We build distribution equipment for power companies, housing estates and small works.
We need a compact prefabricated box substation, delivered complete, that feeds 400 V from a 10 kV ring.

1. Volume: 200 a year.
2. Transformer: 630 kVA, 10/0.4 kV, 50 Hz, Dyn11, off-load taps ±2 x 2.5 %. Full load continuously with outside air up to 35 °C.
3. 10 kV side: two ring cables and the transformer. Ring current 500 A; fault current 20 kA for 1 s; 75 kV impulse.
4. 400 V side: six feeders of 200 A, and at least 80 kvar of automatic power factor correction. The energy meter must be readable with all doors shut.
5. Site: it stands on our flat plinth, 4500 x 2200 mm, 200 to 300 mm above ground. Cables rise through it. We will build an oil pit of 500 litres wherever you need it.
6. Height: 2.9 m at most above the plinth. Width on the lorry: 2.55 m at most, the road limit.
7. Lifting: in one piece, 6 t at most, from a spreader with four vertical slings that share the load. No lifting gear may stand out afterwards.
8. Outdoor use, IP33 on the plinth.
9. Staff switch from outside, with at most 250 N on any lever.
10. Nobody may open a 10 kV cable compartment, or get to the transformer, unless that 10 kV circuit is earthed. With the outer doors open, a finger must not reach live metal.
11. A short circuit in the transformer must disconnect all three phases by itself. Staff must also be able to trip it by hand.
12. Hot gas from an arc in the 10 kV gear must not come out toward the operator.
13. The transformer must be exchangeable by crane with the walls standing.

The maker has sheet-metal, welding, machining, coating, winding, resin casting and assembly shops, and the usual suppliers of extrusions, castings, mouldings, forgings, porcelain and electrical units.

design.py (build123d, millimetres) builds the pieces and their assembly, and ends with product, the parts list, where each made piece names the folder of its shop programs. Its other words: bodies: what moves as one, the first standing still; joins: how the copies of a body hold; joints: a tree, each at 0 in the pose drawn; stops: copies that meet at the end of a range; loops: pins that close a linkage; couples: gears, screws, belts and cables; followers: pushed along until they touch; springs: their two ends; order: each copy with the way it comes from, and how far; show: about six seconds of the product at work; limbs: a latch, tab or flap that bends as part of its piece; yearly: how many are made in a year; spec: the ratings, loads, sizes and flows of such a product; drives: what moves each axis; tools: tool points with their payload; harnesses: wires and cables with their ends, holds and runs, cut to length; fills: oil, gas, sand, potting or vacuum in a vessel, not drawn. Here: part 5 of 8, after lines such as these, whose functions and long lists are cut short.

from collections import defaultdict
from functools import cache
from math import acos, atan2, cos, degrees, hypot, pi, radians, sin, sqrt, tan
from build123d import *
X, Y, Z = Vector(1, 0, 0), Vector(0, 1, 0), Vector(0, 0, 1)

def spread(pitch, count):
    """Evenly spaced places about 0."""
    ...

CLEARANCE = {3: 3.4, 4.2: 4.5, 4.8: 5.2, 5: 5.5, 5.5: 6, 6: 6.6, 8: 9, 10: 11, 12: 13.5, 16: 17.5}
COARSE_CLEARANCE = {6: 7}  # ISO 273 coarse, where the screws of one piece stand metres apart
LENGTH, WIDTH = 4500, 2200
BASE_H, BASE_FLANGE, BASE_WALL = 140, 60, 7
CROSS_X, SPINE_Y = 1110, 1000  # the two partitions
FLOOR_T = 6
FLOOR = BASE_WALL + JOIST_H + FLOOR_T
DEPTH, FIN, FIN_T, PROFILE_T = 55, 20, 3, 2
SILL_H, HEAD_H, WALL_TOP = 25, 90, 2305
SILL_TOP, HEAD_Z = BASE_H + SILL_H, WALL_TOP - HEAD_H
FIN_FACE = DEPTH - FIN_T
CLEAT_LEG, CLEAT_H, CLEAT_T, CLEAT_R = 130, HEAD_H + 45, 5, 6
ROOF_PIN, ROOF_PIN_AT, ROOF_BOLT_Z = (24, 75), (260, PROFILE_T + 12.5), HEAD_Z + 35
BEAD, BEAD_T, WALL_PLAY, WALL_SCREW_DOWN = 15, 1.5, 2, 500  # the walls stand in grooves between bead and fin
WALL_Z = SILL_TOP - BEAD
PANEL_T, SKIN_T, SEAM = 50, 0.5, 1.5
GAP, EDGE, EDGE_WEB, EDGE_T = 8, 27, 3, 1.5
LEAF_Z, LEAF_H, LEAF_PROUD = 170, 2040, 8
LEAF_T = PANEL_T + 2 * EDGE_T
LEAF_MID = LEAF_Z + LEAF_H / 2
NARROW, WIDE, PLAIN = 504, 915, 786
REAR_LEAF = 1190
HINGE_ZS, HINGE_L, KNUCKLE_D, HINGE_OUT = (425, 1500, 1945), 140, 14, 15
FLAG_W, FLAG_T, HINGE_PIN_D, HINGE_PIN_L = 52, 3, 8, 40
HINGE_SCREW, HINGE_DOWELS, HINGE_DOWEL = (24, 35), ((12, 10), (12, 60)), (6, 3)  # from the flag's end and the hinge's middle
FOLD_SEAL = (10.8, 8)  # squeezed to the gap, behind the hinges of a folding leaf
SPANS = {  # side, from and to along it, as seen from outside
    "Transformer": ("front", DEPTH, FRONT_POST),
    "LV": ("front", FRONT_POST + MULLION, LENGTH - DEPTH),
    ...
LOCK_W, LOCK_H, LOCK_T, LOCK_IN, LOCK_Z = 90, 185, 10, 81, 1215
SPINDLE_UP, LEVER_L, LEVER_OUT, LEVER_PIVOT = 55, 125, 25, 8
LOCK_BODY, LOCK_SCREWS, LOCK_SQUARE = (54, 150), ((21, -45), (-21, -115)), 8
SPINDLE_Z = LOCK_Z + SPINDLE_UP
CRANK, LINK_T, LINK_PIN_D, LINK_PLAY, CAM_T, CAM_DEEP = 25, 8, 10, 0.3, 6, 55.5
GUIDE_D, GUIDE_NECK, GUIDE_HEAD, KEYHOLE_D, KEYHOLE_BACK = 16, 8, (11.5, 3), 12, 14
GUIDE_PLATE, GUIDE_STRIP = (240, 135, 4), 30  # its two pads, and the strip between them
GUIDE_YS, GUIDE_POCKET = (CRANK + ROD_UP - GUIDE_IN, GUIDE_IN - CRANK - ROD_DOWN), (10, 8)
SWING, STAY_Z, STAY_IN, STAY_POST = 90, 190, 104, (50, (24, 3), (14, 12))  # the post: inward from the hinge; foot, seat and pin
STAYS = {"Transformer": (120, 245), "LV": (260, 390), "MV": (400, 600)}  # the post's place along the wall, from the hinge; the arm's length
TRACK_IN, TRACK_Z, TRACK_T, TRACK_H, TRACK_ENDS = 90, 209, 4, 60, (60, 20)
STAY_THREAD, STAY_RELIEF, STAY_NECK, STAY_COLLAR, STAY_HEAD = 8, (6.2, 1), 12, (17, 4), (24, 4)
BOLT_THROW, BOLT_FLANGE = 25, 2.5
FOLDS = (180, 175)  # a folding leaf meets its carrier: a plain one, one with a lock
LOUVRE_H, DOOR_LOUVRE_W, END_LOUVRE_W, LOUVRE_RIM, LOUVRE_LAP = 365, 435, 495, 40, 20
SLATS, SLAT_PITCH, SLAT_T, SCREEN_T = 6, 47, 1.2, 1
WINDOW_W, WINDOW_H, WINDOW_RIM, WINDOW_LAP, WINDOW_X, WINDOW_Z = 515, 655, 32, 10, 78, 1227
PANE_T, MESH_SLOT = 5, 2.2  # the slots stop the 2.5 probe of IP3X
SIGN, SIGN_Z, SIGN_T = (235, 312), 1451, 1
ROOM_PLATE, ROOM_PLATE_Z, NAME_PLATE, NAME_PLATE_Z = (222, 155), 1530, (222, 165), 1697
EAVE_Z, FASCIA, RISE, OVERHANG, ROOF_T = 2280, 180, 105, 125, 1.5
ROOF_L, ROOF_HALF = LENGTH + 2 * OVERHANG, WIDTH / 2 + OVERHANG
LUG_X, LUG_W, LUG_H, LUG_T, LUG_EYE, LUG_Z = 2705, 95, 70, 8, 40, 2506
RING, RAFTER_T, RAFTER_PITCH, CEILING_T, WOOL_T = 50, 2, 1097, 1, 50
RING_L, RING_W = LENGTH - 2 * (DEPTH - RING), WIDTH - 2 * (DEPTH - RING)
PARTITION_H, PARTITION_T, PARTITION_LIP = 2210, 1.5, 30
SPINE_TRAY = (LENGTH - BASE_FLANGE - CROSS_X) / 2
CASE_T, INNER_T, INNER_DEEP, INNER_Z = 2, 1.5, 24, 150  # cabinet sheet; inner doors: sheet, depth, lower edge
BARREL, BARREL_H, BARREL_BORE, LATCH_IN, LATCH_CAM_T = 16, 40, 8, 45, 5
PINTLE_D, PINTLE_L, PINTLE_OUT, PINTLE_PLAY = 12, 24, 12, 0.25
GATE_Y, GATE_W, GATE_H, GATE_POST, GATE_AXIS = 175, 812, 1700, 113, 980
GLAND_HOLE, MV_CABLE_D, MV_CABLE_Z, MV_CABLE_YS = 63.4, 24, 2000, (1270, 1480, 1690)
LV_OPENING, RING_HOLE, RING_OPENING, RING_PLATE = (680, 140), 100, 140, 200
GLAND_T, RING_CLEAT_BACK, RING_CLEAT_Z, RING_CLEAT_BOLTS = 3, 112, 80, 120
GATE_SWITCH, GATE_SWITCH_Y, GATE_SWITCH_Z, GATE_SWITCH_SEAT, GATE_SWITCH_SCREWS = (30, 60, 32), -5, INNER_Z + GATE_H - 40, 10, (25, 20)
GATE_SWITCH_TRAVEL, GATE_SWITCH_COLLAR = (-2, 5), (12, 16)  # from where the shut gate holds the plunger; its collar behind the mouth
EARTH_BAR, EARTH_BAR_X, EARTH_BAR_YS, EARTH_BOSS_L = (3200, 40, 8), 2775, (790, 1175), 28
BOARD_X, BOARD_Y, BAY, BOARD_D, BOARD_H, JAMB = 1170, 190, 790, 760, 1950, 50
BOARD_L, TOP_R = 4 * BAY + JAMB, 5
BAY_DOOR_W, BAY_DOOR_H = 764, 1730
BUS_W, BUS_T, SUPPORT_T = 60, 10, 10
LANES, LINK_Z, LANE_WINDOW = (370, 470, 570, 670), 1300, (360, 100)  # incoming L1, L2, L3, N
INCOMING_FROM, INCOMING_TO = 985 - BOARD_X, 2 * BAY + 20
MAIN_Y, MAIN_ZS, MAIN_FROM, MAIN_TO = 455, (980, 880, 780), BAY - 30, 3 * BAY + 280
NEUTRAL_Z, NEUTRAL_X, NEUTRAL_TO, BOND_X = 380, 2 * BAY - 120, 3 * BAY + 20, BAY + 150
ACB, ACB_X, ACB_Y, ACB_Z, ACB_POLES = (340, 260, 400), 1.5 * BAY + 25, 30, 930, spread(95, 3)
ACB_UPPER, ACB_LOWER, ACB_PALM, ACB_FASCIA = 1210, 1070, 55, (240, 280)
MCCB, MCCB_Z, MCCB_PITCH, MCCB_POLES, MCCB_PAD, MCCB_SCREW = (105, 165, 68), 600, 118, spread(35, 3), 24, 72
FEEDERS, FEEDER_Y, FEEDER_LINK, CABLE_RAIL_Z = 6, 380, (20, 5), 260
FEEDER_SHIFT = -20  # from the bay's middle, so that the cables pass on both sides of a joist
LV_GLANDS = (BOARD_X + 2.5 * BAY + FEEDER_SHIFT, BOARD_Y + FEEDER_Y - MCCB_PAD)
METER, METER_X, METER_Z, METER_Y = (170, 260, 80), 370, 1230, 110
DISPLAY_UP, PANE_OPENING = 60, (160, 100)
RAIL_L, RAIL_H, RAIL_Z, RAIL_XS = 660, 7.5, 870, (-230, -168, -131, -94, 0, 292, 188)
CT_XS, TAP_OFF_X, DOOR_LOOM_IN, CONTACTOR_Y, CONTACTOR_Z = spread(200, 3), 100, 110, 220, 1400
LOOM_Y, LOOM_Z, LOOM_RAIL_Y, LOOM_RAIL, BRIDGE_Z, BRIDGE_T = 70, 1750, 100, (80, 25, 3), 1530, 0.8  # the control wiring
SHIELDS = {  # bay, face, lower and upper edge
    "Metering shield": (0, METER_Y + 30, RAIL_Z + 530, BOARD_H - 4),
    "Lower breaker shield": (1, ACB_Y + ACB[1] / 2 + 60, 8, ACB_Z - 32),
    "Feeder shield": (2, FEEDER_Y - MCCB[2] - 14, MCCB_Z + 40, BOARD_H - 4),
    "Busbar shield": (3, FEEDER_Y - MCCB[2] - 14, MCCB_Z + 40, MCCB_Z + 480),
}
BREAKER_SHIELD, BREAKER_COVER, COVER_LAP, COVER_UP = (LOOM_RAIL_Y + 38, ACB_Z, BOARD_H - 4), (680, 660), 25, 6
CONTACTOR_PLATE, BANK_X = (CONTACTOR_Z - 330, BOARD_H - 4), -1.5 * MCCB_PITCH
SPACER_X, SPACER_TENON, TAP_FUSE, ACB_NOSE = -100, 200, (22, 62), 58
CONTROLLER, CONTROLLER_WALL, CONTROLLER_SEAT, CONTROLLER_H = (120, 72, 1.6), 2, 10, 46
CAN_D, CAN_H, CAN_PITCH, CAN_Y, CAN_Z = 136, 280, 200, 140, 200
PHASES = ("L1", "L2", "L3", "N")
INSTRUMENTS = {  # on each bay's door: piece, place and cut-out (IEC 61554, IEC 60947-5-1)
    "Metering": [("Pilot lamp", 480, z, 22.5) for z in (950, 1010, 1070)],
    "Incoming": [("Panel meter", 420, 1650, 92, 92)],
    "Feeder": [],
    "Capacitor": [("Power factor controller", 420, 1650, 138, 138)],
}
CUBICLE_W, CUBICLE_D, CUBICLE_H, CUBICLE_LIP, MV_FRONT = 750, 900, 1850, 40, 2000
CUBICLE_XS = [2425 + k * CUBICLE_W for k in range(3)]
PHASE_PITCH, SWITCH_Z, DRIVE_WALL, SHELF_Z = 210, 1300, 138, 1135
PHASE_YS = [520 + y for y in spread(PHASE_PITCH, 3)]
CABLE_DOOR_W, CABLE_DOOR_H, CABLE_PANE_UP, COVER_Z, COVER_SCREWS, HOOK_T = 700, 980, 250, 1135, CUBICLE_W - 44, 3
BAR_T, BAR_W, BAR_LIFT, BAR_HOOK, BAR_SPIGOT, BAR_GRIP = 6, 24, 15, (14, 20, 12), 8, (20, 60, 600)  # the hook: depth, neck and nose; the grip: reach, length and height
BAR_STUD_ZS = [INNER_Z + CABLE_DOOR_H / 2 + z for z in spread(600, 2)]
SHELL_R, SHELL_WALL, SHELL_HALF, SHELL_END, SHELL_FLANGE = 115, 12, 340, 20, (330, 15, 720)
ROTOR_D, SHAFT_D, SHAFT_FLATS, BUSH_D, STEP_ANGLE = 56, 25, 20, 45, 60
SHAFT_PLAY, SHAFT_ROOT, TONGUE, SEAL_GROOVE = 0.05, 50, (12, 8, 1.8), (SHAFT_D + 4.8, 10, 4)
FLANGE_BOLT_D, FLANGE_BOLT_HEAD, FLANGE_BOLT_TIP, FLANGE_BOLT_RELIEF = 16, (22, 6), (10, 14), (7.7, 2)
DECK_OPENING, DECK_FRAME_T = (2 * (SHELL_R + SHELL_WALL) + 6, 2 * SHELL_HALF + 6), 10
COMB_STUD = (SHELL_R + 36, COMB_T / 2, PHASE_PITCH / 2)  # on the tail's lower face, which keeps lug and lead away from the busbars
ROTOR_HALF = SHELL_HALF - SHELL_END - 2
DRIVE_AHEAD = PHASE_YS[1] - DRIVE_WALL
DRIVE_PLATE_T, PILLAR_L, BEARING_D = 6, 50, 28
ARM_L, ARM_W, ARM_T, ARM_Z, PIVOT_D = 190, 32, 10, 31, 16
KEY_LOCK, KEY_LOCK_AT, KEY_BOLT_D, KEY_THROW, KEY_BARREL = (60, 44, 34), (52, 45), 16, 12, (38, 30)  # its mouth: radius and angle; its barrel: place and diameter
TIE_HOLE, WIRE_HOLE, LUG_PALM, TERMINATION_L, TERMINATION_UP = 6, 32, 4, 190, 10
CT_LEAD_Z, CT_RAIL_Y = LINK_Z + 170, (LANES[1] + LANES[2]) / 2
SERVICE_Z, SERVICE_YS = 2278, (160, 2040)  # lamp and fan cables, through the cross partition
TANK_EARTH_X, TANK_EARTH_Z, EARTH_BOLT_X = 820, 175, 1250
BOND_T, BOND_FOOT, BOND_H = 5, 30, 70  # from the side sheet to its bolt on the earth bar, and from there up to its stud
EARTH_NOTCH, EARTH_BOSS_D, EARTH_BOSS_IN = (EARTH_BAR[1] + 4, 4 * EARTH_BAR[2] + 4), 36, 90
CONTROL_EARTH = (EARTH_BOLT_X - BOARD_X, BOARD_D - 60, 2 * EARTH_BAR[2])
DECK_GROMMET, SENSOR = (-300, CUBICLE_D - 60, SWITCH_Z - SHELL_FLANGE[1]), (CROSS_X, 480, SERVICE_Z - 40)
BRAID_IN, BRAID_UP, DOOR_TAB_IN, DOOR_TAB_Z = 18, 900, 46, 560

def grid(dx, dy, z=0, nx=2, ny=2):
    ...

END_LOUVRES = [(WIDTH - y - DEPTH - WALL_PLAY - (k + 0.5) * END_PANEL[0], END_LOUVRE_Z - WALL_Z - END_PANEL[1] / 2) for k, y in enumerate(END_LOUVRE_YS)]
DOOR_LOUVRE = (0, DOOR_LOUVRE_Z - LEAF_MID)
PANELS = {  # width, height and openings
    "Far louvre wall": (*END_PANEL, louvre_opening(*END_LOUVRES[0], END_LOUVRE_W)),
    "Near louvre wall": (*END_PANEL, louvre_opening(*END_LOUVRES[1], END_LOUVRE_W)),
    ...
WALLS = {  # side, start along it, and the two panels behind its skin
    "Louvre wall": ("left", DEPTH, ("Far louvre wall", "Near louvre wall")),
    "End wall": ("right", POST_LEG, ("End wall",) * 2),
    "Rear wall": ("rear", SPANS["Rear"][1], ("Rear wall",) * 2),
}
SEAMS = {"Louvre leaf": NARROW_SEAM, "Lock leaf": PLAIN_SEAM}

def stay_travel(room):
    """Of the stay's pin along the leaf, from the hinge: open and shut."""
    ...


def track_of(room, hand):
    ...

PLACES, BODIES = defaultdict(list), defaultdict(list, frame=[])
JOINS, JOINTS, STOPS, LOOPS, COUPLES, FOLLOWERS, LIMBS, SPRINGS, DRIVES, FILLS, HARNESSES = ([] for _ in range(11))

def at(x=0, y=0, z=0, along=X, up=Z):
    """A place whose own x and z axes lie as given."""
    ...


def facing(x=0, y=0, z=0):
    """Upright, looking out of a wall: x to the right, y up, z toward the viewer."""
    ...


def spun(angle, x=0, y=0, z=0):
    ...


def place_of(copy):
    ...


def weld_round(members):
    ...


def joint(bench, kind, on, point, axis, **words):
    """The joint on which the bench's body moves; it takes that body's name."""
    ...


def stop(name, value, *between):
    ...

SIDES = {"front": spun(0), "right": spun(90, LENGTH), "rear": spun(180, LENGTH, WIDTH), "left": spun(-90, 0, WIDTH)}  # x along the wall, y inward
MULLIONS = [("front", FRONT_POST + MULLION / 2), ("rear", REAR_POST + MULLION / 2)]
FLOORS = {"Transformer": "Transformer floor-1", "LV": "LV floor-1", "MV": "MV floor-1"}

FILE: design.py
def lay_up(bench, panel, guides):
    """Bonds a leaf's panel, whose face lies on z = 0; the guides of its lock rods screw into a plate behind the lining. Gives its lining, foam and skins."""
    lining = bench.put(f"{panel} lining", at(0, 0, -PANEL_T), 60 * Z)
    plates = [bench.put("Guide plate", at(-PANELS[panel][0] / 2, 0, SKIN_T - PANEL_T), 30 * Z, glue=lining)] if guides else []
    for x, y in guides:
        bench.hole(*plates, (x, y, SKIN_T - PANEL_T), -Z, STAY_THREAD, GUIDE_PLATE[2], tap=True)
        bench.hole(lining, (x, y, SKIN_T - PANEL_T), Z, CLEARANCE[STAY_THREAD], SKIN_T)
        bench.put("Rod guide", at(x, y, -PANEL_T, X, -Z), -30 * Z)
    foam = bench.put(f"{panel} foam", at(0, 0, SKIN_T - PANEL_T), 60 * Z, glue=[lining, *plates])
    for x, y in guides:
        bench.hole(foam, (x, y, SKIN_T - PANEL_T), -Z, *GUIDE_POCKET)
    skins = [bench.put(f"{panel} {sheet}", at(0, 0, -SKIN_T), 60 * Z, glue=foam) for sheet in ("skin", "side skin")[:1 + (panel in SEAMS)]]
    return lining, foam, skins


def fit_louvre(bench, kind, width, skins):
    """The screen, fastened from behind by rivets or by the fan's screws, holds the louvre's flange on the panel."""
    louvre = bench.aside(f"louvre {len(PLACES['Louvre stile']) // 2 + 1}")
    frame = louvre.surround([f"{kind} louvre rail", "Louvre stile"] * 2, width, LOUVRE_H)
    weld_round(frame)
    louvre.put(f"{kind} slat sheet", at(), 60 * Z, weld=frame[1:])
    bench.take(louvre, 80 * Z)
    JOINS.append([frame[1], skins[0], "glue"])  # the whole flange is bedded in sealant
    mesh = bench.put(f"{kind} screen", at(0, 0, -PANEL_T - SCREEN_T), -30 * Z)
    for side, stile in zip((1, -1), frame[1::2] if kind == "Door" else []):
        bench.fasten("Rivet 4x3", [(side * (width - LOUVRE_RIM - LOUVRE_LAP) / 2, 0, -PANEL_T - SCREEN_T)], -Z, [mesh, stile])
    return mesh, frame


def fit_walls(shop, posts, sills):
    """Each is laid up face down and stood in its sill's groove. Polyurethane sealant bonds it to the fins all round and fills the play; a screw ties and earths it to each post."""
    linings, between = defaultdict(list), {"left": (3, 0), "right": (1, 2), "rear": (5, 3)}
    for name, (side, start, panels) in WALLS.items():
        w, h = PANELS[panels[0]][:2]
        wall = shop.on(SIDES[side] * facing(start + WALL_PLAY + w, FIN_FACE - PANEL_T, WALL_Z + h / 2))
        bench, jambs, foams = wall.aside(f"{side} wall"), [posts[k] for k in between[side]], []
        skin = bench.put(f"{name} skin", at(0, 0, -SKIN_T), -60 * Z)
        for x, panel, louvre, jamb in zip(spread(w, 2), panels, END_LOUVRES, jambs):
            foams.append(bench.put(f"{panel} foam", at(x, 0, SKIN_T - PANEL_T), -60 * Z, glue=skin))
            linings[side].append(bench.put(f"{panel} lining", at(x, 0, -PANEL_T), -60 * Z, glue=[foams[-1], sills[side][-1], jamb]))
            if side == "left":
                vent = bench.on(at(x) * at(*louvre))
                fit_fan(vent, *fit_louvre(vent, "End", END_LOUVRE_W, [skin]))
        wall.take(bench, [(BEAD + 5) * Y, 300 * Z])
        for way, lining, foam, jamb in zip((-1, 1), linings[side], foams, jambs):
            wall.fasten("Tapping screw 4.8x13", [(way * (w + WALL_PLAY - FIN / 2), h / 2 - WALL_SCREW_DOWN, -PANEL_T - FIN_T)], -Z, [jamb], [lining, foam])
    return linings


def fit_window(bench, skins, lining):
    window = bench.aside("window frame")
    frame = window.surround(["Window rail", "Window stile"] * 2, WINDOW_W, WINDOW_H)
    weld_round(frame)
    bench.take(window, 80 * Z)
    JOINS.append([frame[1], skins[0], "glue"])  # the whole flange is bedded in sealant
    bench.put("Window pane", at(0, 0, -PANEL_T - PANE_T), -30 * Z, glue=[*frame, lining])  # bedded in silicone all round


def fit_lock(bench, room, out):
    """A swing-lever lock with its cam and two rods, about the spindle; out: how far the lever stands out."""
    hub, lever = bench.on(body=f"{room} lock"), bench.on(at(0, 0, LEVER_PIVOT), f"{room} lock lever")
    case = bench.put("Lock case", at(), 100 * Z)
    spindle = hub.put("Lock hub")
    lever.put("Lock lever", Rot(-out, 0, 0))
    joint(hub, "hinge", bench.body, (0, 0, -20), Z, range=[0, 90], after={lever.body: LEVER_OUT - out})
    joint(lever, "hinge", hub.body, (0, 0, 0), -X, range=[-out, LEVER_OUT - out])
    aside = [(REAR_LEAF + 300) * X] * (room == "MV")  # from under the cubicles' baffle
    back = bench.put("Lock plate", at(0, -SPINDLE_UP, -PANEL_T - 2), [-40 * Z, *aside])
    bench.fasten("Screw M5x12", [(x, y, -PANEL_T - 2) for x, y in LOCK_SCREWS], -Z, [back], [case], out=aside)
    z = -CAM_DEEP - CAM_T
    hub.put("Lock cam", at(0, 0, z), [-30 * Z, *aside])
    hub.fasten("Screw M6x12", [(0, 0, z)], -Z, [], [spindle], out=aside)
    for way, piece, y in zip((1, -1), ("Upper lock rod", "Lower lock rod"), GUIDE_YS):
        rod = bench.on(body=f"{room} {piece.lower()}")
        link = rod.put(piece, at(0, way * CRANK, z - LINK_PLAY, way * Y, -Z), [way * KEYHOLE_BACK * Y, -30 * Z, -way * 150 * Y, *aside])
        hub.put("Link pin", at(0, way * CRANK, z, X, -Z), -30 * Z)
        joint(rod, "hinge", hub.body, (0, way * CRANK, z - 2), Z)
        LOOPS.append({"type": "slot", "between": [rod.body, bench.body], "at": bench.point(0, y, z - 2), "axis": bench.way(Z), "along": bench.way(Y)})
    stop(hub.body, 90, link, f"Rod guide-{len(PLACES['Rod guide'])}")


def fit_foot_bolt(bench, lining):
    back = bench.on(at(0, 0, -PANEL_T, -X, -Z))
    slide = back.on(body=f"{bench.body} bolt")
    case, bolt = back.put("Foot bolt case", at(), 50 * Z), slide.put("Foot bolt")
    back.fasten("Rivet 4x3", [(-18, -36, BOLT_FLANGE), (18, 36, BOLT_FLANGE)], Z, [case, lining])
    joint(slide, "slide", bench.body, (0, 0, 17), Y, range=[0, BOLT_THROW])
    for end in (0, BOLT_THROW):
        stop(slide.body, end, bolt, case)


def fit_hinge_halves(wall, piece, x, side, way, member):
    """Three halves about the axis at x, dowelled and screwed to the member on that side of the gap."""
    end = FLAG_W - HINGE_OUT
    for z in HINGE_ZS:
        half = wall.put(piece, at(x, -HINGE_OUT, z), [-side * (HINGE_DOWEL[1] + 1) * X, -80 * Y])
        for back, up in HINGE_DOWELS:
            wall.hole(member, (x + side * GAP / 2, end - back, z + way * up), -side * X, HINGE_DOWEL[0] + 0.1, HINGE_DOWEL[1])
        wall.fasten("Tapping screw 4.8x13", [(x + side * (GAP / 2 - FLAG_T), end - HINGE_SCREW[0], z + way * HINGE_SCREW[1])], -side * X, [half], [member])


def fit_leaf(wall, room, name, panel, x, hand, carrier, swing, after, signs=(), lipped=False, carries=False, lever_out=0):
    """A leaf hinged at x that runs to the right (hand 1) or left (-1); carrier: the body and member that it hangs on.
    Gives the same for a leaf that hangs on this one."""
    w = PANELS[panel][0] + 2 * EDGE_WEB
    middle, (parent, member) = x + hand * (GAP + w) / 2, carrier
    group = wall.aside(name, body=name)
    face = facing(middle, EDGE_T - LEAF_PROUD, LEAF_MID)
    leaf = group.on(face)
    locks, spindle = "lock" in panel.lower(), (LOCK_IN - w / 2, SPINDLE_Z - LEAF_MID)
    lining, foam, skins = lay_up(leaf, panel, [(spindle[0], spindle[1] + y) for y in GUIDE_YS if locks])
    hung = "Left hinge stile" if hand > 0 else "Right hinge stile"
    left, right = (hung, hung if carries else "Meeting stile" if lipped else "Closing stile")[::hand]
    across = {NARROW: "Narrow leaf rail", WIDE: "Wide leaf rail", PLAIN: "Leaf rail", REAR_LEAF: "Rear leaf rail"}[w]
    edges = leaf.surround([across, right, across, left], w, LEAF_H, glue=lining)
    hinge_stile, free_stile = (edges[3], edges[1])[::hand]
    back = -PANEL_T - EDGE_T
    for side, stile in ((-hand, hinge_stile), (hand, free_stile))[:1 + carries]:  # pinned at the top, where the weight pulls; the screw takes the earth wire
        leaf.fasten("Tapping screw 4.8x13", [(side * (w / 2 - BRAID_IN), BRAID_UP, back)], -Z, [], [stile, lining, foam])
    if "Louvre" in panel:
        fit_louvre(leaf.on(at(*DOOR_LOUVRE)), "Door", DOOR_LOUVRE_W, skins)
    if "Window" in panel:
        fit_window(leaf.on(at(WINDOW_X, WINDOW_Z - LEAF_MID)), skins, lining)
    for piece, dx, z in signs:
        leaf.put(piece, at(dx, z - LEAF_MID), 30 * Z, glue=skins[0])
    if carries:
        group.put("Fold seal", at(middle + hand * (w + FOLD_SEAL[0]) / 2, LEAF_T - LEAF_PROUD - FOLD_SEAL[1] / 2, SILL_TOP + FIN), hand * 30 * X, glue=free_stile)
    bay = room[0].upper() + room[1:]
    if parent == "frame":
        track = group.put(track_of(bay, hand), at(x, TRACK_IN - HINGE_OUT, TRACK_Z), 50 * Y, glue=lining)
        rivets = [(x + hand * round(along - 15), EDGE_T - LEAF_PROUD + PANEL_T + TRACK_T, TRACK_Z + 30) for along in stay_travel(bay)]
        group.fasten("Rivet 4x4.5", rivets, Y, [track, lining])
        if locks:  # room for the far rivet's tail
            group.hole(f"Guide plate-{len(PLACES['Guide plate'])}", rivets[-1], Y, 9, 10)
    hinge = "Left hinge" if hand > 0 else "Right hinge"
    fit_hinge_halves(group, f"{hinge} socket half", x, hand, 1, hinge_stile)
    fit_hinge_halves(wall.on(body=parent), f"{hinge} pin half", x, -hand, -1, member)
    wire_leaf_earth(wall, name, x, hand, hinge_stile, f"{bay} head rail-1" if parent == "frame" else member, parent != "frame")
    if parent == "frame":
        arm = lay_stay_arm(wall.on(at(x, -HINGE_OUT, STAY_Z), f"{name} stay"), bay, hand)
    wall.take(group, [(HINGE_PIN_L + 2) * Z, -300 * Y], turn={"at": wall.point(x, -HINGE_OUT, 0), "axis": (0, 0, -hand), "angle": SWING})
    hanging = wall.on(body=name)
    joint(hanging, "hinge", parent, (x, -HINGE_OUT, HINGE_ZS[1]), -hand * Z, range=[0, swing], after=after)  # shut, the head rail keeps it on its pins
    if parent == "frame":
        pin_stay(wall.on(at(x + hand * stay_travel(bay)[1], TRACK_IN - HINGE_OUT, STAY_Z + LINK_T), f"{name} stay"), name, arm, track)
    if locks:
        fit_lock(hanging.on(face * at(*spindle)), room, lever_out)
    if carries:
        fit_foot_bolt(hanging.on(face * at(hand * (w / 2 - 80), 88 - LEAF_H / 2)), lining)
    return name, free_stile


def lay_stay_arm(stay, room, hand):
    """Measured from the hinge. The arm lies on the upright pin of its post."""
    foot, pin = Vector(hand * STAYS[room][0], STAY_IN), Vector(hand * stay_travel(room)[1], TRACK_IN)
    joint(stay, "hinge", "frame", foot + LINK_T / 2 * Z, Z, lifts_off=True)
    return stay.put(f"{room} stay arm", at(*foot, along=pin - foot), 20 * Z)


def pin_stay(stay, leaf, arm, track):
    """About the pin. The end of the track's slot stops the leaf: 250 N on its edge put 1200 N in the arm."""
    runner = stay.put("Stay pin", at(), 80 * Z)
    stay.hole(arm, (0, 0, 0), Z, STAY_THREAD, LINK_T, tap=True)
    LOOPS.append({"type": "slot", "between": [leaf, stay.body], "at": stay.point(0, 0, TRACK_Z - STAY_Z - LINK_T - TRACK_T / 2), "axis": (0, 0, 1), "along": stay.way(X)})
    stop(leaf, SWING, runner, track)


def unlocked(room, out=0):
    return {f"{room} lock lever": LEVER_OUT - out, f"{room} lock": 90}


def fit_doors(shop, posts, sills):
    for room, sill in (("Transformer", sills["front"][0]), ("LV", sills["front"][1]), ("MV", sills["rear"][0])):
        side, start, end = SPANS[room]
        shop.on(SIDES[side]).put(f"{room} door seal", facing((start + end) / 2, FIN_FACE, LEAF_MID), -100 * Y, glue=sill)
    front, rear = shop.on(SIDES["front"]), shop.on(SIDES["rear"])
    near, far, rear_right, _, mullion, rear_mullion = [("frame", member) for member in posts]
    sign = [("Safety sign", 0, SIGN_Z)]

    _, start, end = SPANS["Transformer"]
    free = unlocked("transformer")
    fit_leaf(front, "transformer", "transformer left door", "Louvre leaf", start + GAP / 2, 1, near, SWING, {**free, "transformer right door": SWING}, sign, lipped=True)
    fit_leaf(front, "transformer", "transformer right door", "Louvre lock leaf", end - GAP / 2, -1, mullion, SWING, free, [("Room plate", -10, ROOM_PLATE_Z)])

    _, start, end = SPANS["LV"]
    free = unlocked("LV", LEVER_OUT)
    left = fit_leaf(front, "LV", "LV left door", "Window leaf", start + GAP / 2, 1, mullion, SWING, {**free, "LV right fold": 90, "LV left door bolt": BOLT_THROW}, carries=True)
    fit_leaf(front, "LV", "LV left fold", "Plain leaf", start + 1.5 * GAP + WIDE, 1, left, FOLDS[0], {**free, "LV right fold": 90}, sign, lipped=True)
    right = fit_leaf(front, "LV", "LV right door", "Plain leaf", end - GAP / 2, -1, far, SWING, {**free, "LV right door bolt": BOLT_THROW}, [("Safety sign", -25, SIGN_Z)], carries=True)
    plates = [("Room plate", 0, ROOM_PLATE_Z), ("Rating plate", 0, NAME_PLATE_Z)]
    fit_leaf(front, "LV", "LV right fold", "Lock leaf", end - 1.5 * GAP - PLAIN, -1, right, FOLDS[1], free, plates, lever_out=LEVER_OUT)

    _, start, end = SPANS["MV"]
    free = unlocked("MV")
    fit_leaf(rear, "MV", "MV left door", "Rear leaf", start + GAP / 2, 1, rear_right, SWING, {**free, "MV right door": SWING}, sign, lipped=True)
    fit_leaf(rear, "MV", "MV right door", "Rear lock leaf", end - GAP / 2, -1, rear_mullion, SWING, free, plates[:1])


def fit_roof(shop, cleats):
    roof = shop.aside("roof", at(LENGTH / 2, WIDTH / 2))
    ring = roof.on(at(0, 0, WALL_TOP)).surround(["Roof ring side", "Roof ring end"] * 2, RING_L, RING_W)
    weld_round(ring)
    for turn, side in zip((0, 180), ring[::2]):
        roof.on(spun(turn)).put("Roof lug", facing(LUG_X - LENGTH / 2, -RING_W / 2, LUG_Z), -50 * Y, weld=side)
    deck, rear = WALL_TOP + RING, shop.on(SIDES["rear"] * at(LENGTH - ROOF_PIN_AT[0]))
    pin = roof.put("Roof pin", at(ROOF_PIN_AT[0] - LENGTH / 2, WIDTH / 2 - ROOF_PIN_AT[1], WALL_TOP - ROOF_PIN[1]), -50 * Z, weld=ring[2])
    rear.hole("Rear head rail-1", (0, ROOF_PIN_AT[1], WALL_TOP), Z, ROOF_PIN[0] + 0.5, PROFILE_T)
    rafters = [roof.put("Rafter", at(x - 10, 0, deck), 100 * Z, weld=ring[::2]) for x in spread(RAFTER_PITCH, 5)]
    halves = [roof.on(spun(turn, z=EAVE_Z)) for turn in (0, 180)]
    sheets = [half.put("Roof sheet", at(), 350 * Z, weld=rafters) for half in halves]  # mastic seals their slots round the lugs
    JOINS.append([*sheets, "weld"])
    for half in halves:
        half.put("Gable", at(-ROOF_L / 2), -200 * X, weld=sheets)
    for k, x in enumerate(spread(RAFTER_PITCH, 4)):  # from below, once the sheets' seams are welded
        bay = roof.aside(f"ceiling {k + 1}", at(x, 0, deck))
        ceiling = bay.put("Ceiling" if k else "Vented ceiling", at(0, 0, -CEILING_T), 50 * Z, weld=rafters[k:k + 2])
        if k:
            bay.put("Roof insulation", at(), 100 * Z, glue=ceiling)
        roof.take(bay, -250 * Z)
    shop.take(roof, 400 * Z)
    members = dict(zip(SIDES, ring))
    spots = [("front", 150), ("front", LENGTH - 150), ("rear", 150), *MULLIONS]
    for (side, x), k in zip(spots, (0, 1, 2, 4, 5)):  # each within reach of a doorway
        shop.on(SIDES[side]).fasten("Tapping screw 5.5x13", [(x, DEPTH + CLEAT_T, WALL_TOP + RING / 2)], Y, [cleats[k]], [members[side]])
    rear.fasten("Bolt M8x40", [(0, 0, ROOF_BOLT_Z)], -Y, ["Rear head rail-1"], [pin])


OPENED = {  # what must move before a room can be worked in
    "transformer": {**unlocked("transformer"), "transformer right door": SWING, "transformer left door": SWING},
    "LV": {**unlocked("LV", LEVER_OUT), "LV right door bolt": BOLT_THROW, "LV right door": SWING, "LV left door bolt": BOLT_THROW, "LV left door": SWING},
    "MV": {**unlocked("MV"), "MV right door": SWING, "MV left door": SWING},
}


def hang_inner_door(bench, name, piece, w, h, x, jamb, after, welded=()):
    """A tray door on lift-off hinges at x, its right edge; y = 0 is the cabinet's front. Gives the door and the place of its latch."""
    group = bench.aside(name, body=name)
    face = facing(x - (BARREL + w) / 2, -INNER_DEEP - 1, INNER_Z + h / 2)
    door = group.put(piece, face, -100 * Y)
    for z in (INNER_Z + 150, INNER_Z + h - 150):
        bench.put("Pintle", at(x, -PINTLE_OUT, z), -50 * Y, weld=jamb)
        barrel = group.put("Hinge barrel", at(x, -PINTLE_OUT, z), 50 * X, weld=door)
    for fitting, place in welded:
        group.put(fitting, place, 50 * Y, weld=door)
    bench.take(group, [32 * Z, -200 * Y], turn={"at": bench.point(x, -PINTLE_OUT, 0), "axis": (0, 0, 1), "angle": 30})
    hung = bench.on(body=name)
    joint(hung, "hinge", bench.body, (x, -PINTLE_OUT, INNER_Z + h / 2), Z, range=[0, SWING], after=after, lifts_off=True)
    stop(name, SWING, barrel, jamb)
    return door, hung.on(face * at(LATCH_IN - w / 2))


def fit_latch(door, latch):
    """A quarter-turn latch with a wing knob."""
    turning = latch.on(body=f"{latch.body} latch")
    latch.hole(door, (0, 0, 0), Z, 22.5, INNER_T)
    latch.put("Latch housing", at(), 50 * Z, snap=door)
    knob = turning.put("Latch knob")
    turning.put("Latch cam", spun(180, z=-INNER_DEEP - 3.2 - LATCH_CAM_T), -20 * Z, snap=knob)
    joint(turning, "hinge", latch.body, (0, 0, -10), Z, range=[0, 90])


def fit_gate_lock(latch, key):
    """Its nut and the cam's screw lie behind the mesh. key: the moves that free its key."""
    turning, z = latch.on(body=f"{latch.body} latch"), -INNER_DEEP - 3.2 - LATCH_CAM_T
    latch.put("Gate lock housing", at(), 50 * Z)
    plug = turning.put("Gate lock plug")
    latch.put("Gland nut", at(0, 0, -INNER_T, X, -Z), -40 * Z)
    turning.put("Gate lock cam", spun(180, z=z), -60 * Z)
    turning.fasten("Screw M6x12", [(0, 0, z)], -Z, [], [plug])
    joint(turning, "hinge", latch.body, (0, 0, -10), Z, range=[0, 90], after=key)


def fit_locking_bar(edge, door):
    """From the door's free edge. It is captive on its studs, which are plug-welded from inside, and its weight keeps it down."""
    sliding = edge.on(at(-LINK_PLAY - BAR_T), f"{edge.body} latch")
    hooks = sliding.put("Locking bar", at(0, PINTLE_OUT), [BAR_LIFT * Z, -80 * Y])
    for z in BAR_STUD_ZS:
        edge.hole(door, (0, 0, z), -X, BAR_SPIGOT + SHAFT_PLAY, INNER_T)
        stud = edge.put("Bar stud", at(0, 0, z, Y, -X), -30 * X, weld=door)
    joint(sliding, "slide", edge.body, (BAR_T / 2, 0, sum(BAR_STUD_ZS) / 2), Z, range=[0, BAR_LIFT], holds_by="hand")
    for end in (0, BAR_LIFT):
        stop(sliding.body, end, hooks, stud)


def fit_cable_door(cubicle, name, jamb, axis):
    """Hinges and locking bar hold it at four points, each with 1.7 kN at an arc's 10 kPa."""
    body = f"{name} cable door"
    free = {**OPENED["MV"], **earthed(name), f"{body} latch": BAR_LIFT}
    door, _ = hang_inner_door(cubicle, body, "Cable door", CABLE_DOOR_W, CABLE_DOOR_H, axis, jamb, free, [("Interlock hook", at()), tab_bridge(axis)])
    fit_locking_bar(cubicle.on(at(-CABLE_DOOR_W / 2, -PINTLE_OUT), body), door)
    cubicle.on(body=body).put("Cubicle pane", at(0, INNER_T - INNER_DEEP - 1, INNER_Z + CABLE_DOOR_H / 2 + CABLE_PANE_UP, X, Y), 30 * Y, glue=door)  # inside, where pressure seats it


def tab_bridge(axis):
    """For the earth wire of a door hinged at that x; the tab points down."""
    return "Loom bridge", at(axis - DOOR_TAB_IN, INNER_T - INNER_DEEP - 1, DOOR_TAB_Z, X, Y)


def fit_floor_fittings(shop, channels):
    entry = shop.on(at(*LV_GLANDS, FLOOR))
    entry.fasten("Screw M6x12", grid(LV_OPENING[0] - 70, LV_OPENING[1] + 30, GLAND_T), Z, [entry.put("LV gland plate", at(), 50 * Z)], [FLOORS["LV"]])
    for x in CUBICLE_XS[1:]:
        entry, pitch = shop.on(at(x, MV_FRONT - PHASE_YS[1], FLOOR)), (RING_OPENING + RING_PLATE) / 2
        entry.fasten("Screw M6x12", grid(pitch, pitch, GLAND_T), Z, [entry.put("MV gland plate", at(), 50 * Z)], [FLOORS["MV"]])
        entry.put("Blind grommet", at(0, 0, GLAND_T), 30 * Z)
    for x in (EARTH_BOLT_X, LENGTH - 300):  # terminals for the site's earth grid
        seat = shop.on(at(x, WIDTH, BASE_H / 2, X, Y))
        seat.hole(channels["rear"], (0, 0, 0), Z, EARTH_BOSS_D + 0.1, BASE_WALL)
        seat.hole(seat.put("Earth boss", at(), 150 * Z, weld=channels["rear"]), (0, 0, EARTH_BOSS_L), Z, 12, 25, tap=True)
    t, bars = EARTH_BAR[2], [shop.put("Earth bar", at(EARTH_BAR_X, y, FLOOR), 50 * Z) for y in EARTH_BAR_YS]
    link = shop.put("Main earth link", at(EARTH_BOLT_X, 0, FLOOR), 150 * Z)
    shop.fasten("Bolt M12x25", [(EARTH_BOLT_X, WIDTH - EARTH_BOSS_IN - t, BASE_H / 2)], -Y, [link], ["Earth boss-1"])
    for y, room, earth in zip(EARTH_BAR_YS, ("LV", "MV"), bars):
        shop.fasten("Bolt M12x40", [(EARTH_BOLT_X, y, FLOOR + 2 * t)], Z, [link, earth, FLOORS[room]], nut=2 * t + FLOOR_T)


def stand_tray(shop, piece, place, w, floor, aside=()):
    """Stands a partition tray, and screws its lower flange to the floor."""
    bench = shop.on(place * Pos(0, PARTITION_H / 2))
    copy = bench.put(piece, at(), [*aside, 2400 * Y])
    bench.fasten("Bolt M6x10", [(x, PARTITION_T - PARTITION_H / 2, -17) for x in spread(w - 450, 2)], Y, [copy], [floor], out=[-25 * Z])
    return copy


def fit_cross_partition(shop):
    trays = [stand_tray(shop, piece, at(CROSS_X, (start + end) / 2, FLOOR, Y, X), end - start, FLOORS["Transformer"])
             for piece, start, end in (("LV partition", BASE_FLANGE, SPINE_Y), ("MV partition", SPINE_Y, WIDTH - BASE_FLANGE))]
    shop.fasten("Rivet 4x3", [(CROSS_X - 17, SPINE_Y - PARTITION_T, z) for z in (1100, 2200)], -Y, trays)
    fit_support(shop.on(at(CROSS_X - PARTITION_T, BOARD_Y, FLOOR)), "Incoming bar support", trays[0])
    for y in MV_CABLE_YS:
        shop.put("Cable grommet", at(CROSS_X, y, MV_CABLE_Z, Y, X), 30 * X)
    for y, sheet in zip(SERVICE_YS, trays):
        fit_grommet(shop, sheet, (CROSS_X, y, SERVICE_Z), X)
    shop.hole(trays[0], SENSOR, X, 22.5, PARTITION_T)
    shop.put("Room sensor", at(*SENSOR, Y, X), 120 * X, snap=trays[0])


def fit_grommet(bench, sheet, point, way):
    bench.hole(sheet, point, way, WIRE_HOLE, CASE_T)
    bench.put("Wiring grommet", Plane(point, z_dir=way).location, 30 * way)


def fit_bond(bench, earth, floor, sheet):
    """From the top of the earth bar, at the sheet's face."""
    bond = bench.put("Frame bond", at(), [20 * Z, 30 * Y])
    bench.fasten("Bolt M10x25", [(0, BOND_FOOT, BOND_T)], Z, [bond, earth], [floor])
    bench.fasten("Bolt M10x25", [(0, BOND_T, BOND_H)], Y, [bond, sheet], nut=BOND_T + CASE_T)


def fit_spine_partition(shop):
    before = "MV partition-1"
    for k in range(2):
        x = CROSS_X + k * SPINE_TRAY
        copy = stand_tray(shop, "Spine partition" if k else "Notched spine partition", facing(x + SPINE_TRAY / 2, SPINE_Y, FLOOR), SPINE_TRAY, FLOORS["MV"], [12 * Y, (PARTITION_LIP + 5) * Z])
        shop.fasten("Rivet 4x3", [(x + PARTITION_T, SPINE_Y + 17, z) for z in (1150, 2250)], X, [copy, before])
        before = copy


def fit_fan(vent, mesh, frame):
    back = vent.on(at(0, 0, -PANEL_T - SCREEN_T, X, -Z))
    turning = back.on(body=f"fan {len(PLACES['Fan case']) + 1}")
    case, rotor = back.put("Fan case", at(), 60 * Z), turning.put("Fan rotor")
    pitch = LOUVRE_H - LOUVRE_RIM - LOUVRE_LAP
    for y, member in zip(spread(-pitch, 2), frame[::2]):
        back.fasten("Tapping screw 4.8x13", [(x, y, 2) for x in spread(pitch, 2)], Z, [case, mesh], [member])
    joint(turning, "hinge", "frame", (0, 0, 70), Z)
    DRIVES.append({"joint": turning.body, "by": [case, rotor], "rated": 0.35, "peak": 0.5, "speed": 8400, "brake": False})


def fit_guard(shop):
    front = shop.on(at(0, GATE_Y, FLOOR))
    jambs = [front.put("Gate post", at(x), 2400 * Z, weld=FLOORS["Transformer"]) for x in (BASE_FLANGE + 1 + GATE_POST / 2, CROSS_X - PARTITION_LIP - GATE_POST / 2)]
    key = {**earthed("feeder"), "key lock": KEY_THROW}
    gate, latch = hang_inner_door(front, "guard gate", "Guard gate", GATE_W, GATE_H, GATE_AXIS, jambs[1], {**OPENED["transformer"], **key, "guard gate latch": 90}, [tab_bridge(GATE_AXIS)])
    fit_gate_lock(latch, key)
    stud = (CROSS_X - PARTITION_LIP - GATE_POST, 24, DOOR_TAB_Z - 300)
    loom = Loom("guard gate earth", front, after=front.fasten("Tapping screw 4.8x13", [stud], -X, [], [jambs[1]])[0])
    earth_wire(loom, 4, door_tab(loom, GATE_AXIS), (GATE_AXIS - 90, 10, DOOR_TAB_Z - 200), loom.ring("frame", jambs[1], 5, stud, -X, Z))
    switch, (back, pitch) = front.on(at(BASE_FLANGE + 1 + GATE_POST + GATE_SWITCH[0] / 2, GATE_SWITCH_Y, GATE_SWITCH_Z)), GATE_SWITCH_SCREWS
    sprung = switch.on(body="gate switch")
    case, plunger = switch.put("Gate switch", at(), 60 * Y), sprung.put("Gate switch plunger", facing())
    switch.fasten("Tapping screw 4.8x19", [(GATE_SWITCH_SEAT - GATE_SWITCH[0] / 2, back, z) for z in spread(pitch, 2)], X, [case], [jambs[0]], out=[10 * X])
    joint(sprung, "slide", "frame", (0, 4, 0), -Y, range=list(GATE_SWITCH_TRAVEL))
    for end in GATE_SWITCH_TRAVEL:
        stop(sprung.body, end, plunger, case)
    FOLLOWERS.append({"joint": sprung.body, "between": [plunger, gate], "toward": 1})


def fit_lighting(shop, heads):
    for room, head, switch_x in (("Transformer", heads["front"][0], 200), ("LV", heads["front"][1], 300), ("MV", heads["rear"][0], 600)):
        side, start, end = SPANS[room]
        back = shop.on(SIDES[side] * at((start + end) / 2, DEPTH, HEAD_Z, -X, Y))
        for piece, x, y, spots in (("Room lamp", 150, HEAD_H / 2, [(dx, HEAD_H / 2) for dx in spread(260, 2)]), ("Door switch", -switch_x, -FIN - 6, [(0, 22), (0, 40)])):
            aside = [20 * Z, -(x + REAR_LEAF + 250) * X] * (room == "MV")  # from under the cubicles' baffle
            fitting = back.put(piece, at(x, y), [30 * Z, *aside])
            screws = back.fasten("Tapping screw 4.8x13", [(x + dx, up, 4) for dx, up in spots], Z, [fitting], [head], out=aside, clear=40)
    wire_services(shop, heads, screws[0])


SUPPORTS = {  # its middle on the upright, and its two screws from there
    "Incoming bar support": (sum(LANES) / 4, LINK_Z, grid(LANE_WINDOW[0] + 36, 0, SUPPORT_T, 2, 1)),
    "Main bar support": (MAIN_Y, MAIN_ZS[1], grid(0, 336, SUPPORT_T, 1, 2)),
    "Neutral bar support": (LANES[3], NEUTRAL_Z, grid(0, 136, SUPPORT_T, 1, 2)),
}


def fit_support(bench, piece, sheet):
    y, z, screws = SUPPORTS[piece]
    face = bench.on(at(0, y, z, -Y, -X))
    face.fasten("Tapping screw 4.8x19", screws, Z, [face.put(piece, at(), 30 * Z)], [sheet])


def bolt_lap(bench, x, y, z, bars):
    """The bolt of a square lap, its head on the face at y."""
    bench.fasten("Bolt M16x40", [(x, y, z)], -Y, bars, nut=2 * BUS_T)


def fit_rail(face, y, sheet, devices):
    hat = face.put("DIN rail", at(0, y), 30 * Z)
    face.fasten("Tapping screw 4.8x13", [(x, y, 1) for x in spread(600, 2)], Z, [], [sheet])
    for piece, x in devices:
        face.put(piece, at(x, y, RAIL_H), 30 * Z, snap=hat)


def fit_feeder(board, x, sheet, bars):
    face = board.on(facing(x, FEEDER_Y, MCCB_Z))
    case = face.put("Feeder breaker", at(), 80 * Z)
    lever = face.on(at(0, 0, MCCB[2] - 18), f"feeder breaker {len(PLACES['Feeder breaker'])}")
    lever.put("Breaker toggle", Rot(-25, 0, 0))
    joint(lever, "hinge", "frame", (0, 0, 0), X, range=[0, 50])
    face.fasten("Tapping screw 4.8x13", [(side * MCCB_POLES[2] / 2, side * 50, 6) for side in (-1, 1)], Z, [case], [sheet])
    links = [board.put(f"Feeder link {phase}", at(x + dx), None if k else [22 * Z, -150 * Y]) for k, (phase, dx) in enumerate(zip(PHASES, MCCB_POLES))]
    for link, dx, z, main in zip(links, MCCB_POLES, MAIN_ZS, bars):
        board.fasten("Bolt M8x20", [(x + dx, MAIN_Y - BUS_T / 2 - FEEDER_LINK[1], z)], -Y, [link], [main])


def fit_shields(board, uprights, meter_plate, frame):
    """With any bay door open, the bars are still behind screwed sheet. A screw's tip passes the flange of the next shield."""
    shields = [board.put(piece, at((k + 0.5) * BAY + CASE_T / 2 - (0 if k else LOOM_RAIL[2]), y, (low + high) / 2, -X, Y), [*[-15 * Y] * (k > 1), BOARD_H * (Z if high > ACB_Z else -Z)])
               for piece, (k, y, low, high) in SHIELDS.items()]
    for copy, (k, y, low, high) in zip(shields, SHIELDS.values()):
        left = (k * BAY + 2 * CASE_T, y - 18, high - 120), X, uprights[k]
        right = (((k + 1) * BAY - CASE_T, y - 18, low + 120), -X, uprights[k + 1]) if k else ((BAY - 120, y - 15, low + CASE_T), Z, meter_plate)
        for spot, way, sheet in (left, right):
            board.fasten("Tapping screw 4.8x13", [spot], way, [*shields, frame], [sheet], out=[50 * way])
    (y, low, _), (w, h) = BREAKER_SHIELD, BREAKER_COVER
    face = board.on(facing(ACB_X, y - CASE_T, low + COVER_UP + h / 2))
    face.fasten("Tapping screw 4.8x13", [(0, (h - COVER_LAP) / 2 - COVER_UP, CASE_T), *((x, 80 - h / 2, CASE_T) for x in spread(w - COVER_LAP, 2))], Z, [face.put("Breaker cover", at(), 400 * Z)], [frame])

def fit_lv_board(shop):
    board = shop.aside("LV board", at(BOARD_X, BOARD_Y, FLOOR))
    uprights = [board.put(piece, at(k * BAY), 100 * Z) for k, piece in enumerate(["Board entry side", *["Board upright"] * 3, "Board end side"])]
    plinths = [board.put(*fitting, weld=uprights) for fitting in (("Board plinth", at(BOARD_L / 2), -60 * Y), ("Board rear plinth", spun(180, BOARD_L / 2, BOARD_D), 60 * Y))]
    board.put("Bar throat", at((CROSS_X + 2 - BOARD_X) / 2, sum(LANES) / 4, LINK_Z), -50 * X, weld=uprights[0])
    middles = [(k + 0.5) * BAY + CASE_T / 2 for k in range(4)]

    def span(piece, k, place):
        return board.put(piece, at(middles[k]) * place, BOARD_H * Z, weld=uprights[k:k + 2])

    can_shelf = span("Capacitor shelf", 3, at(0, CAN_Y, CAN_Z))
    span("Cable rail", 2, facing(0, FEEDER_Y, CABLE_RAIL_Z))
    feeder_plates = [span("Feeder plate", k, facing(0, FEEDER_Y, MCCB_Z)) for k in (2, 3)]
    breaker_shelf = span("Breaker shelf", 1, at(0, ACB_Y + ACB[1] / 2, ACB_Z))
    meter_face, contactor_face = facing(0, METER_Y, RAIL_Z + 150), facing(0, CONTACTOR_Y, CONTACTOR_Z)
    meter_plate, contactor_plate = span("Meter plate", 0, meter_face), span("Contactor plate", 3, facing(0, CONTACTOR_Y, sum(CONTACTOR_PLATE) / 2))
    ct_shelf = span("CT shelf", 0, at(0, LANES[1], LINK_Z - 67))
    breaker_shield = span("Breaker shield", 1, at(0, BREAKER_SHIELD[0], sum(BREAKER_SHIELD[1:]) / 2, -X, Y))
    board.put("Loom rail", at(BAY, LOOM_RAIL_Y, LOOM_Z - LOOM_RAIL[1] / 2), -BOARD_L * X, weld=uprights[1])
    for piece, places in (("Incoming bar support", (1, 2)), ("Main bar support", (1, 2, 3)), ("Neutral bar support", (1, 3))):
        for k in places:
            fit_support(board.on(at(k * BAY)), piece, uprights[k])

    mains = [board.put("Main bar", facing((MAIN_FROM + MAIN_TO) / 2, MAIN_Y + BUS_T / 2, z), -BOARD_L * X) for z in MAIN_ZS]
    neutral = board.put("Neutral bar", facing((MAIN_FROM + NEUTRAL_TO) / 2, LANES[3] + BUS_T / 2, NEUTRAL_Z), -BOARD_L * X)
    for x in spread(MCCB_PITCH, FEEDERS):
        fit_feeder(board, middles[2] + FEEDER_SHIFT + x, feeder_plates[0], mains)
    fit_feeder(board, middles[3] + BANK_X, feeder_plates[1], mains)

    breaker = board.put("Main breaker", at(ACB_X, ACB_Y, ACB_Z), -400 * Y)
    board.on(at(ACB_X, ACB_Y + ACB[1] / 2, ACB_Z)).fasten("Bolt M12x25", grid(ACB[0] - 60, 0, -CASE_T, 2, 1), -Z, [breaker_shelf], [breaker])
    droppers, palm = [], ACB_Y + ACB[1] + 28
    for phase, dx, z, main in zip(PHASES, ACB_POLES, MAIN_ZS, mains):
        x = ACB_X + dx
        link = board.put(f"Breaker link {phase}", at(x), [-3 * Y, -10 * Z, (250 - dx) * X, 900 * Z])
        board.fasten("Bolt M12x25", [(x, palm, ACB_LOWER - BUS_T)], -Z, [link], [breaker])
        bolt_lap(board, x, MAIN_Y - 1.5 * BUS_T, z, [link, main])
        droppers.append(board.put(f"Breaker dropper {phase}", at(x), 200 * Z))
        board.fasten("Bolt M12x25", [(x, palm, ACB_UPPER + BUS_T)], Z, droppers[-1:], [breaker])
    droppers.append(board.put("Neutral dropper", facing(NEUTRAL_X, LANES[3] - BUS_T / 2, (LINK_Z + NEUTRAL_Z) / 2), 200 * Z))
    bolt_lap(board, NEUTRAL_X, LANES[3] - 1.5 * BUS_T, NEUTRAL_Z, [droppers[-1], neutral])

    for x, y in zip(spread(200, 3), LANES):
        ct = board.on(at(middles[0] + x, y, LINK_Z))
        ct.fasten("Tapping screw 4.8x13", grid(68, 0, -63, 2, 1), Z, [ct.put("Current transformer", at(), 100 * Z)], [ct_shelf])
    board.put("Incoming bar spacer", at(middles[0] + SPACER_X + SUPPORT_T / 2, sum(LANES) / 4, LINK_Z, -Y, -X), 700 * Z)
    board.put("CT lead rail", spun(180, BAY, CT_RAIL_Y + LOOM_RAIL[2] / 2, CT_LEAD_Z - LOOM_RAIL[1] / 2), -20 * X, weld=uprights[1])
    meter = board.on(facing(METER_X, METER_Y, METER_Z))
    meter.fasten("Tapping screw 4.8x13", grid(0, METER[1] + 24, 4, 1, 2), Z, [meter.put("Energy meter", at(), 150 * Z)], [meter_plate])
    controls = board.on(at(middles[0]) * meter_face)
    fit_rail(controls, -150, meter_plate, zip(("Voltage breaker", *["Auxiliary breaker"] * 3, "Terminal strip", "Test block", "Board carrier"), RAIL_XS))
    controls.put("Fan controller board", at(RAIL_XS[-1], -150, RAIL_H + CONTROLLER_SEAT), 40 * Z)
    for y, piece in ((120, "Step breaker"), (-90, "Capacitor contactor")):
        fit_rail(board.on(at(middles[3]) * contactor_face), y, contactor_plate, [(piece, x) for x in spread(CAN_PITCH, 3)])
    for x in spread(CAN_PITCH, 3):
        can = board.on(at(middles[3] + x, CAN_Y, CAN_Z))
        can.hole(can_shelf, (0, 0, 0), Z, CLEARANCE[12], CASE_T)
        can.put("Capacitor", at(), [20 * Z, -300 * Y])
        can.put("Nut M12", at(0, 0, -CASE_T, X, -Z), -20 * Z)
    fit_shields(board, uprights, meter_plate, breaker_shield)
    wire_capacitors(board, uprights[3], contactor_plate, "Busbar shield-1")

    for k, bay in enumerate(("Metering", "Incoming", "Feeder", "Capacitor")):
        name = f"{bay.lower()} door"
        bridge = [("Loom bridge", at((k + 1) * BAY - DOOR_LOOM_IN, INNER_T - INNER_DEEP - 1, BRIDGE_Z, -X, Y))] if INSTRUMENTS[bay] else []
        door, latch = hang_inner_door(board, name, f"{bay} door", BAY_DOOR_W, BAY_DOOR_H, (k + 1) * BAY + 20, uprights[k + 1], {**OPENED["LV"], f"{name} latch": 90}, bridge)
        fit_latch(door, latch)
        face = board.on(facing(k * BAY, -INNER_DEEP - 1), name)
        for piece, x, z, *_ in INSTRUMENTS[bay]:
            face.put(piece, at(x, z), 80 * Z, snap=door)
        if bay == "Metering":
            face.put("Cubicle pane", at(METER_X, METER_Z + DISPLAY_UP), 30 * Z, glue=door)
    shop.take(board, 2400 * Z)
    for y, plinth in zip((-22, BOARD_D + 22), plinths):
        shop.fasten("Bolt M6x10", [(BOARD_X + x, BOARD_Y + y, FLOOR + CASE_T) for x in (550, BOARD_L - 550)], Z, [plinth], [FLOORS["LV"]], holes=COARSE_CLEARANCE)
    standing, t = shop.on(at(BOARD_X, BOARD_Y, FLOOR)), EARTH_BAR[2]
    bond = standing.put("Neutral earth link", at(BOND_X), BOARD_H * Z)
    standing.fasten("Bolt M10x25", [(BOND_X, LANES[3] - BUS_T / 2 - t, NEUTRAL_Z)], -Y, [bond], [neutral])
    standing.fasten("Bolt M10x25", [(BOND_X, EARTH_BAR_YS[0] - BOARD_Y, 2 * t)], Z, [bond, "Earth bar-1"], [FLOORS["LV"]])
    return uprights, droppers


def fit_incoming_bars(shop, uprights, droppers):
    """They slide in from the transformer room, through the supports and current transformers; the top then closes the board."""
    board, bars = shop.on(at(BOARD_X, BOARD_Y, FLOOR)), []
    for phase, y, x, dropper in zip(PHASES, LANES, (*(ACB_X + dx for dx in ACB_POLES), NEUTRAL_X), droppers):
        bars.append(board.put("Incoming bar", facing((INCOMING_FROM + INCOMING_TO) / 2, y + BUS_T / 2, LINK_Z), -2000 * X))
        bolt_lap(board, x, y - 1.5 * BUS_T, LINK_Z, [dropper, bars[-1]])
        tap = board.on(at(TAP_OFF_X, y, LINK_Z + BUS_W / 2))
        if phase == "N":
            tap.fasten("Screw M6x12", [(0, 0, 0)], Z, [], bars[-1:])
        else:
            tap.hole(bars[-1], (0, 0, 0), Z, 6, 13, tap=True)
            tap.put("Tap fuse", at(), 30 * Z)
    fit_bond(shop.on(spun(-90, BOARD_X + 4 * BAY + CASE_T, EARTH_BAR_YS[0], FLOOR + EARTH_BAR[2])), "Earth bar-1", FLOORS["LV"], uprights[4])
    screws = board.fasten("Screw M6x12", [CONTROL_EARTH], Z, [], ["Main earth link-1"])
    wire_controls(board, uprights, "Meter plate-1", "Contactor plate-1", screws[0])
    wire_fan_controller(board, screws[0])
    shop.on(place_of("Board carrier-1")).put("Board cover", at(), CONTROLLER_H * Z, snap="Board carrier-1")
    top = board.put("Board top", at(BOARD_L / 2, 0, BOARD_H), 100 * Z)
    for k in (0, 2, 4):
        board.fasten("Tapping screw 4.8x13", [(k * BAY + JAMB / 2, -CASE_T, BOARD_H - 16)], -Y, [top], [uprights[k]])
    return bars


def fit_switch(cubicle, name, deck):
    """Shells cast over their terminals, the rotor between them, bonded and bolted to the deck."""
    frame = cubicle.put("Deck frame", at(0, PHASE_YS[1], SWITCH_Z - SHELL_FLANGE[1] - CASE_T - DECK_FRAME_T), -50 * Z, weld=deck)
    switch = cubicle.aside(f"{name} load switch", facing(0, PHASE_YS[1], SWITCH_Z))
    poles, below = spread(PHASE_PITCH, 3), switch.on(spun(180))
    terminals = [below.put("Cable terminal", at(0, 0, z), 100 * Y) for z in poles]
    horns = [below.put("Earthing horn", at(0, 0, z), -50 * X, solder=terminal) for z, terminal in zip(poles, terminals)]  # silver brazed by torch
    screens = [below.put("Sense screen", at(0, 0, z), 200 * Y) for z in poles if name != "feeder"]
    lower = below.put("Lower shell" if screens else "Feeder lower shell", at(), 300 * Y, overmould=[*terminals, *horns, *screens])
    turning = switch.aside(f"{name} rotor", body=f"{name} rotor")
    blades = [turning.put("Blade", at(0, 0, z), 100 * X) for z in poles]
    springs = [turning.put("Blade spring", at(0, 0, z), 50 * X) for z in poles]
    shaft = turning.put("Main shaft", at(0, 0, DRIVE_AHEAD), 100 * Z)
    turning.put("Rotor", at(), 200 * X, overmould=[*blades, *springs, shaft])
    gland = turning.aside(f"{name} gland", at(0, 0, ROTOR_HALF + 0.2), "frame")
    bush = gland.put("Shaft bush", at(), 50 * Z, glue=lower)
    gland.put("Shaft seal", at(0, 0, 12), -30 * Z)
    turning.take(gland, 250 * Z)
    switch.take(turning, 200 * Y)
    cover = switch.aside(f"{name} upper shell")
    tops = [cover.put("Busbar terminal", at(0, 0, z), 100 * Y) for z in poles]
    comb = cover.put("Earth comb", spun(90 + STEP_ANGLE), -100 * X)
    upper = cover.put("Upper shell", at(), 300 * Y, overmould=[*tops, comb], glue=[lower, bush])
    cover.on(spun(90 + STEP_ANGLE)).fasten("Bolt M12x25", [COMB_STUD], Y, [])
    cover.hole(upper, (0, 60, -SHELL_HALF), -Z, 12, SHELL_END)
    cover.put("Gas valve", at(0, 60, -SHELL_HALF, X, -Z), -40 * Z, glue=upper)
    switch.take(cover, 200 * Y)
    cubicle.take(switch, 900 * Z)
    for x, y, z in grid(SHELL_FLANGE[0] - 38, 500, SHELL_FLANGE[1]):
        corner = cubicle.on(at(x, PHASE_YS[1] + y, SWITCH_Z - z))
        corner.put("Flange bolt", at(), 50 * Z)
        corner.hole(deck, (0, 0, 0), Z, FLANGE_BOLT_TIP[0] + 0.5, CASE_T)
        corner.hole(frame, (0, 0, -CASE_T), Z, FLANGE_BOLT_TIP[0], DECK_FRAME_T, tap=True)
        for shell in (upper, lower):
            corner.hole(shell, (0, 0, 2 * z), Z, FLANGE_BOLT_D + 0.5, 2 * z)
    fit_grommet(cubicle, deck, DECK_GROMMET, Z)
    FILLS.append({"in": lower, "of": "SF6 gas", "litres": 23})
    return shaft, tops


def fit_spring(bench, piece, body, start, end):
    """Along y, from the tongue of an arm to a seat between the plates."""
    foot, head = ((0, y, ARM_Z + ARM_T / 2) for y in (start, end))
    spring = bench.put(piece, at(*foot, X, Y), [20 * Y, 200 * Z])
    bench.put("Spring seat", at(0, end, DRIVE_PLATE_T + PILLAR_L / 2, Z, -X), [7 * Z, 20 * Y, 200 * Z])
    SPRINGS.append({"copy": spring, "from": [body, bench.point(*foot)], "to": ["frame", bench.point(*head)]})


def fit_roller(bench):
    """z runs from the arm's face along the stud."""
    roller = bench.put("Cam roller", at(), -40 * Z)
    bench.put("Cam roller nut", at(0, 0, ARM_T), 30 * Z)
    return roller
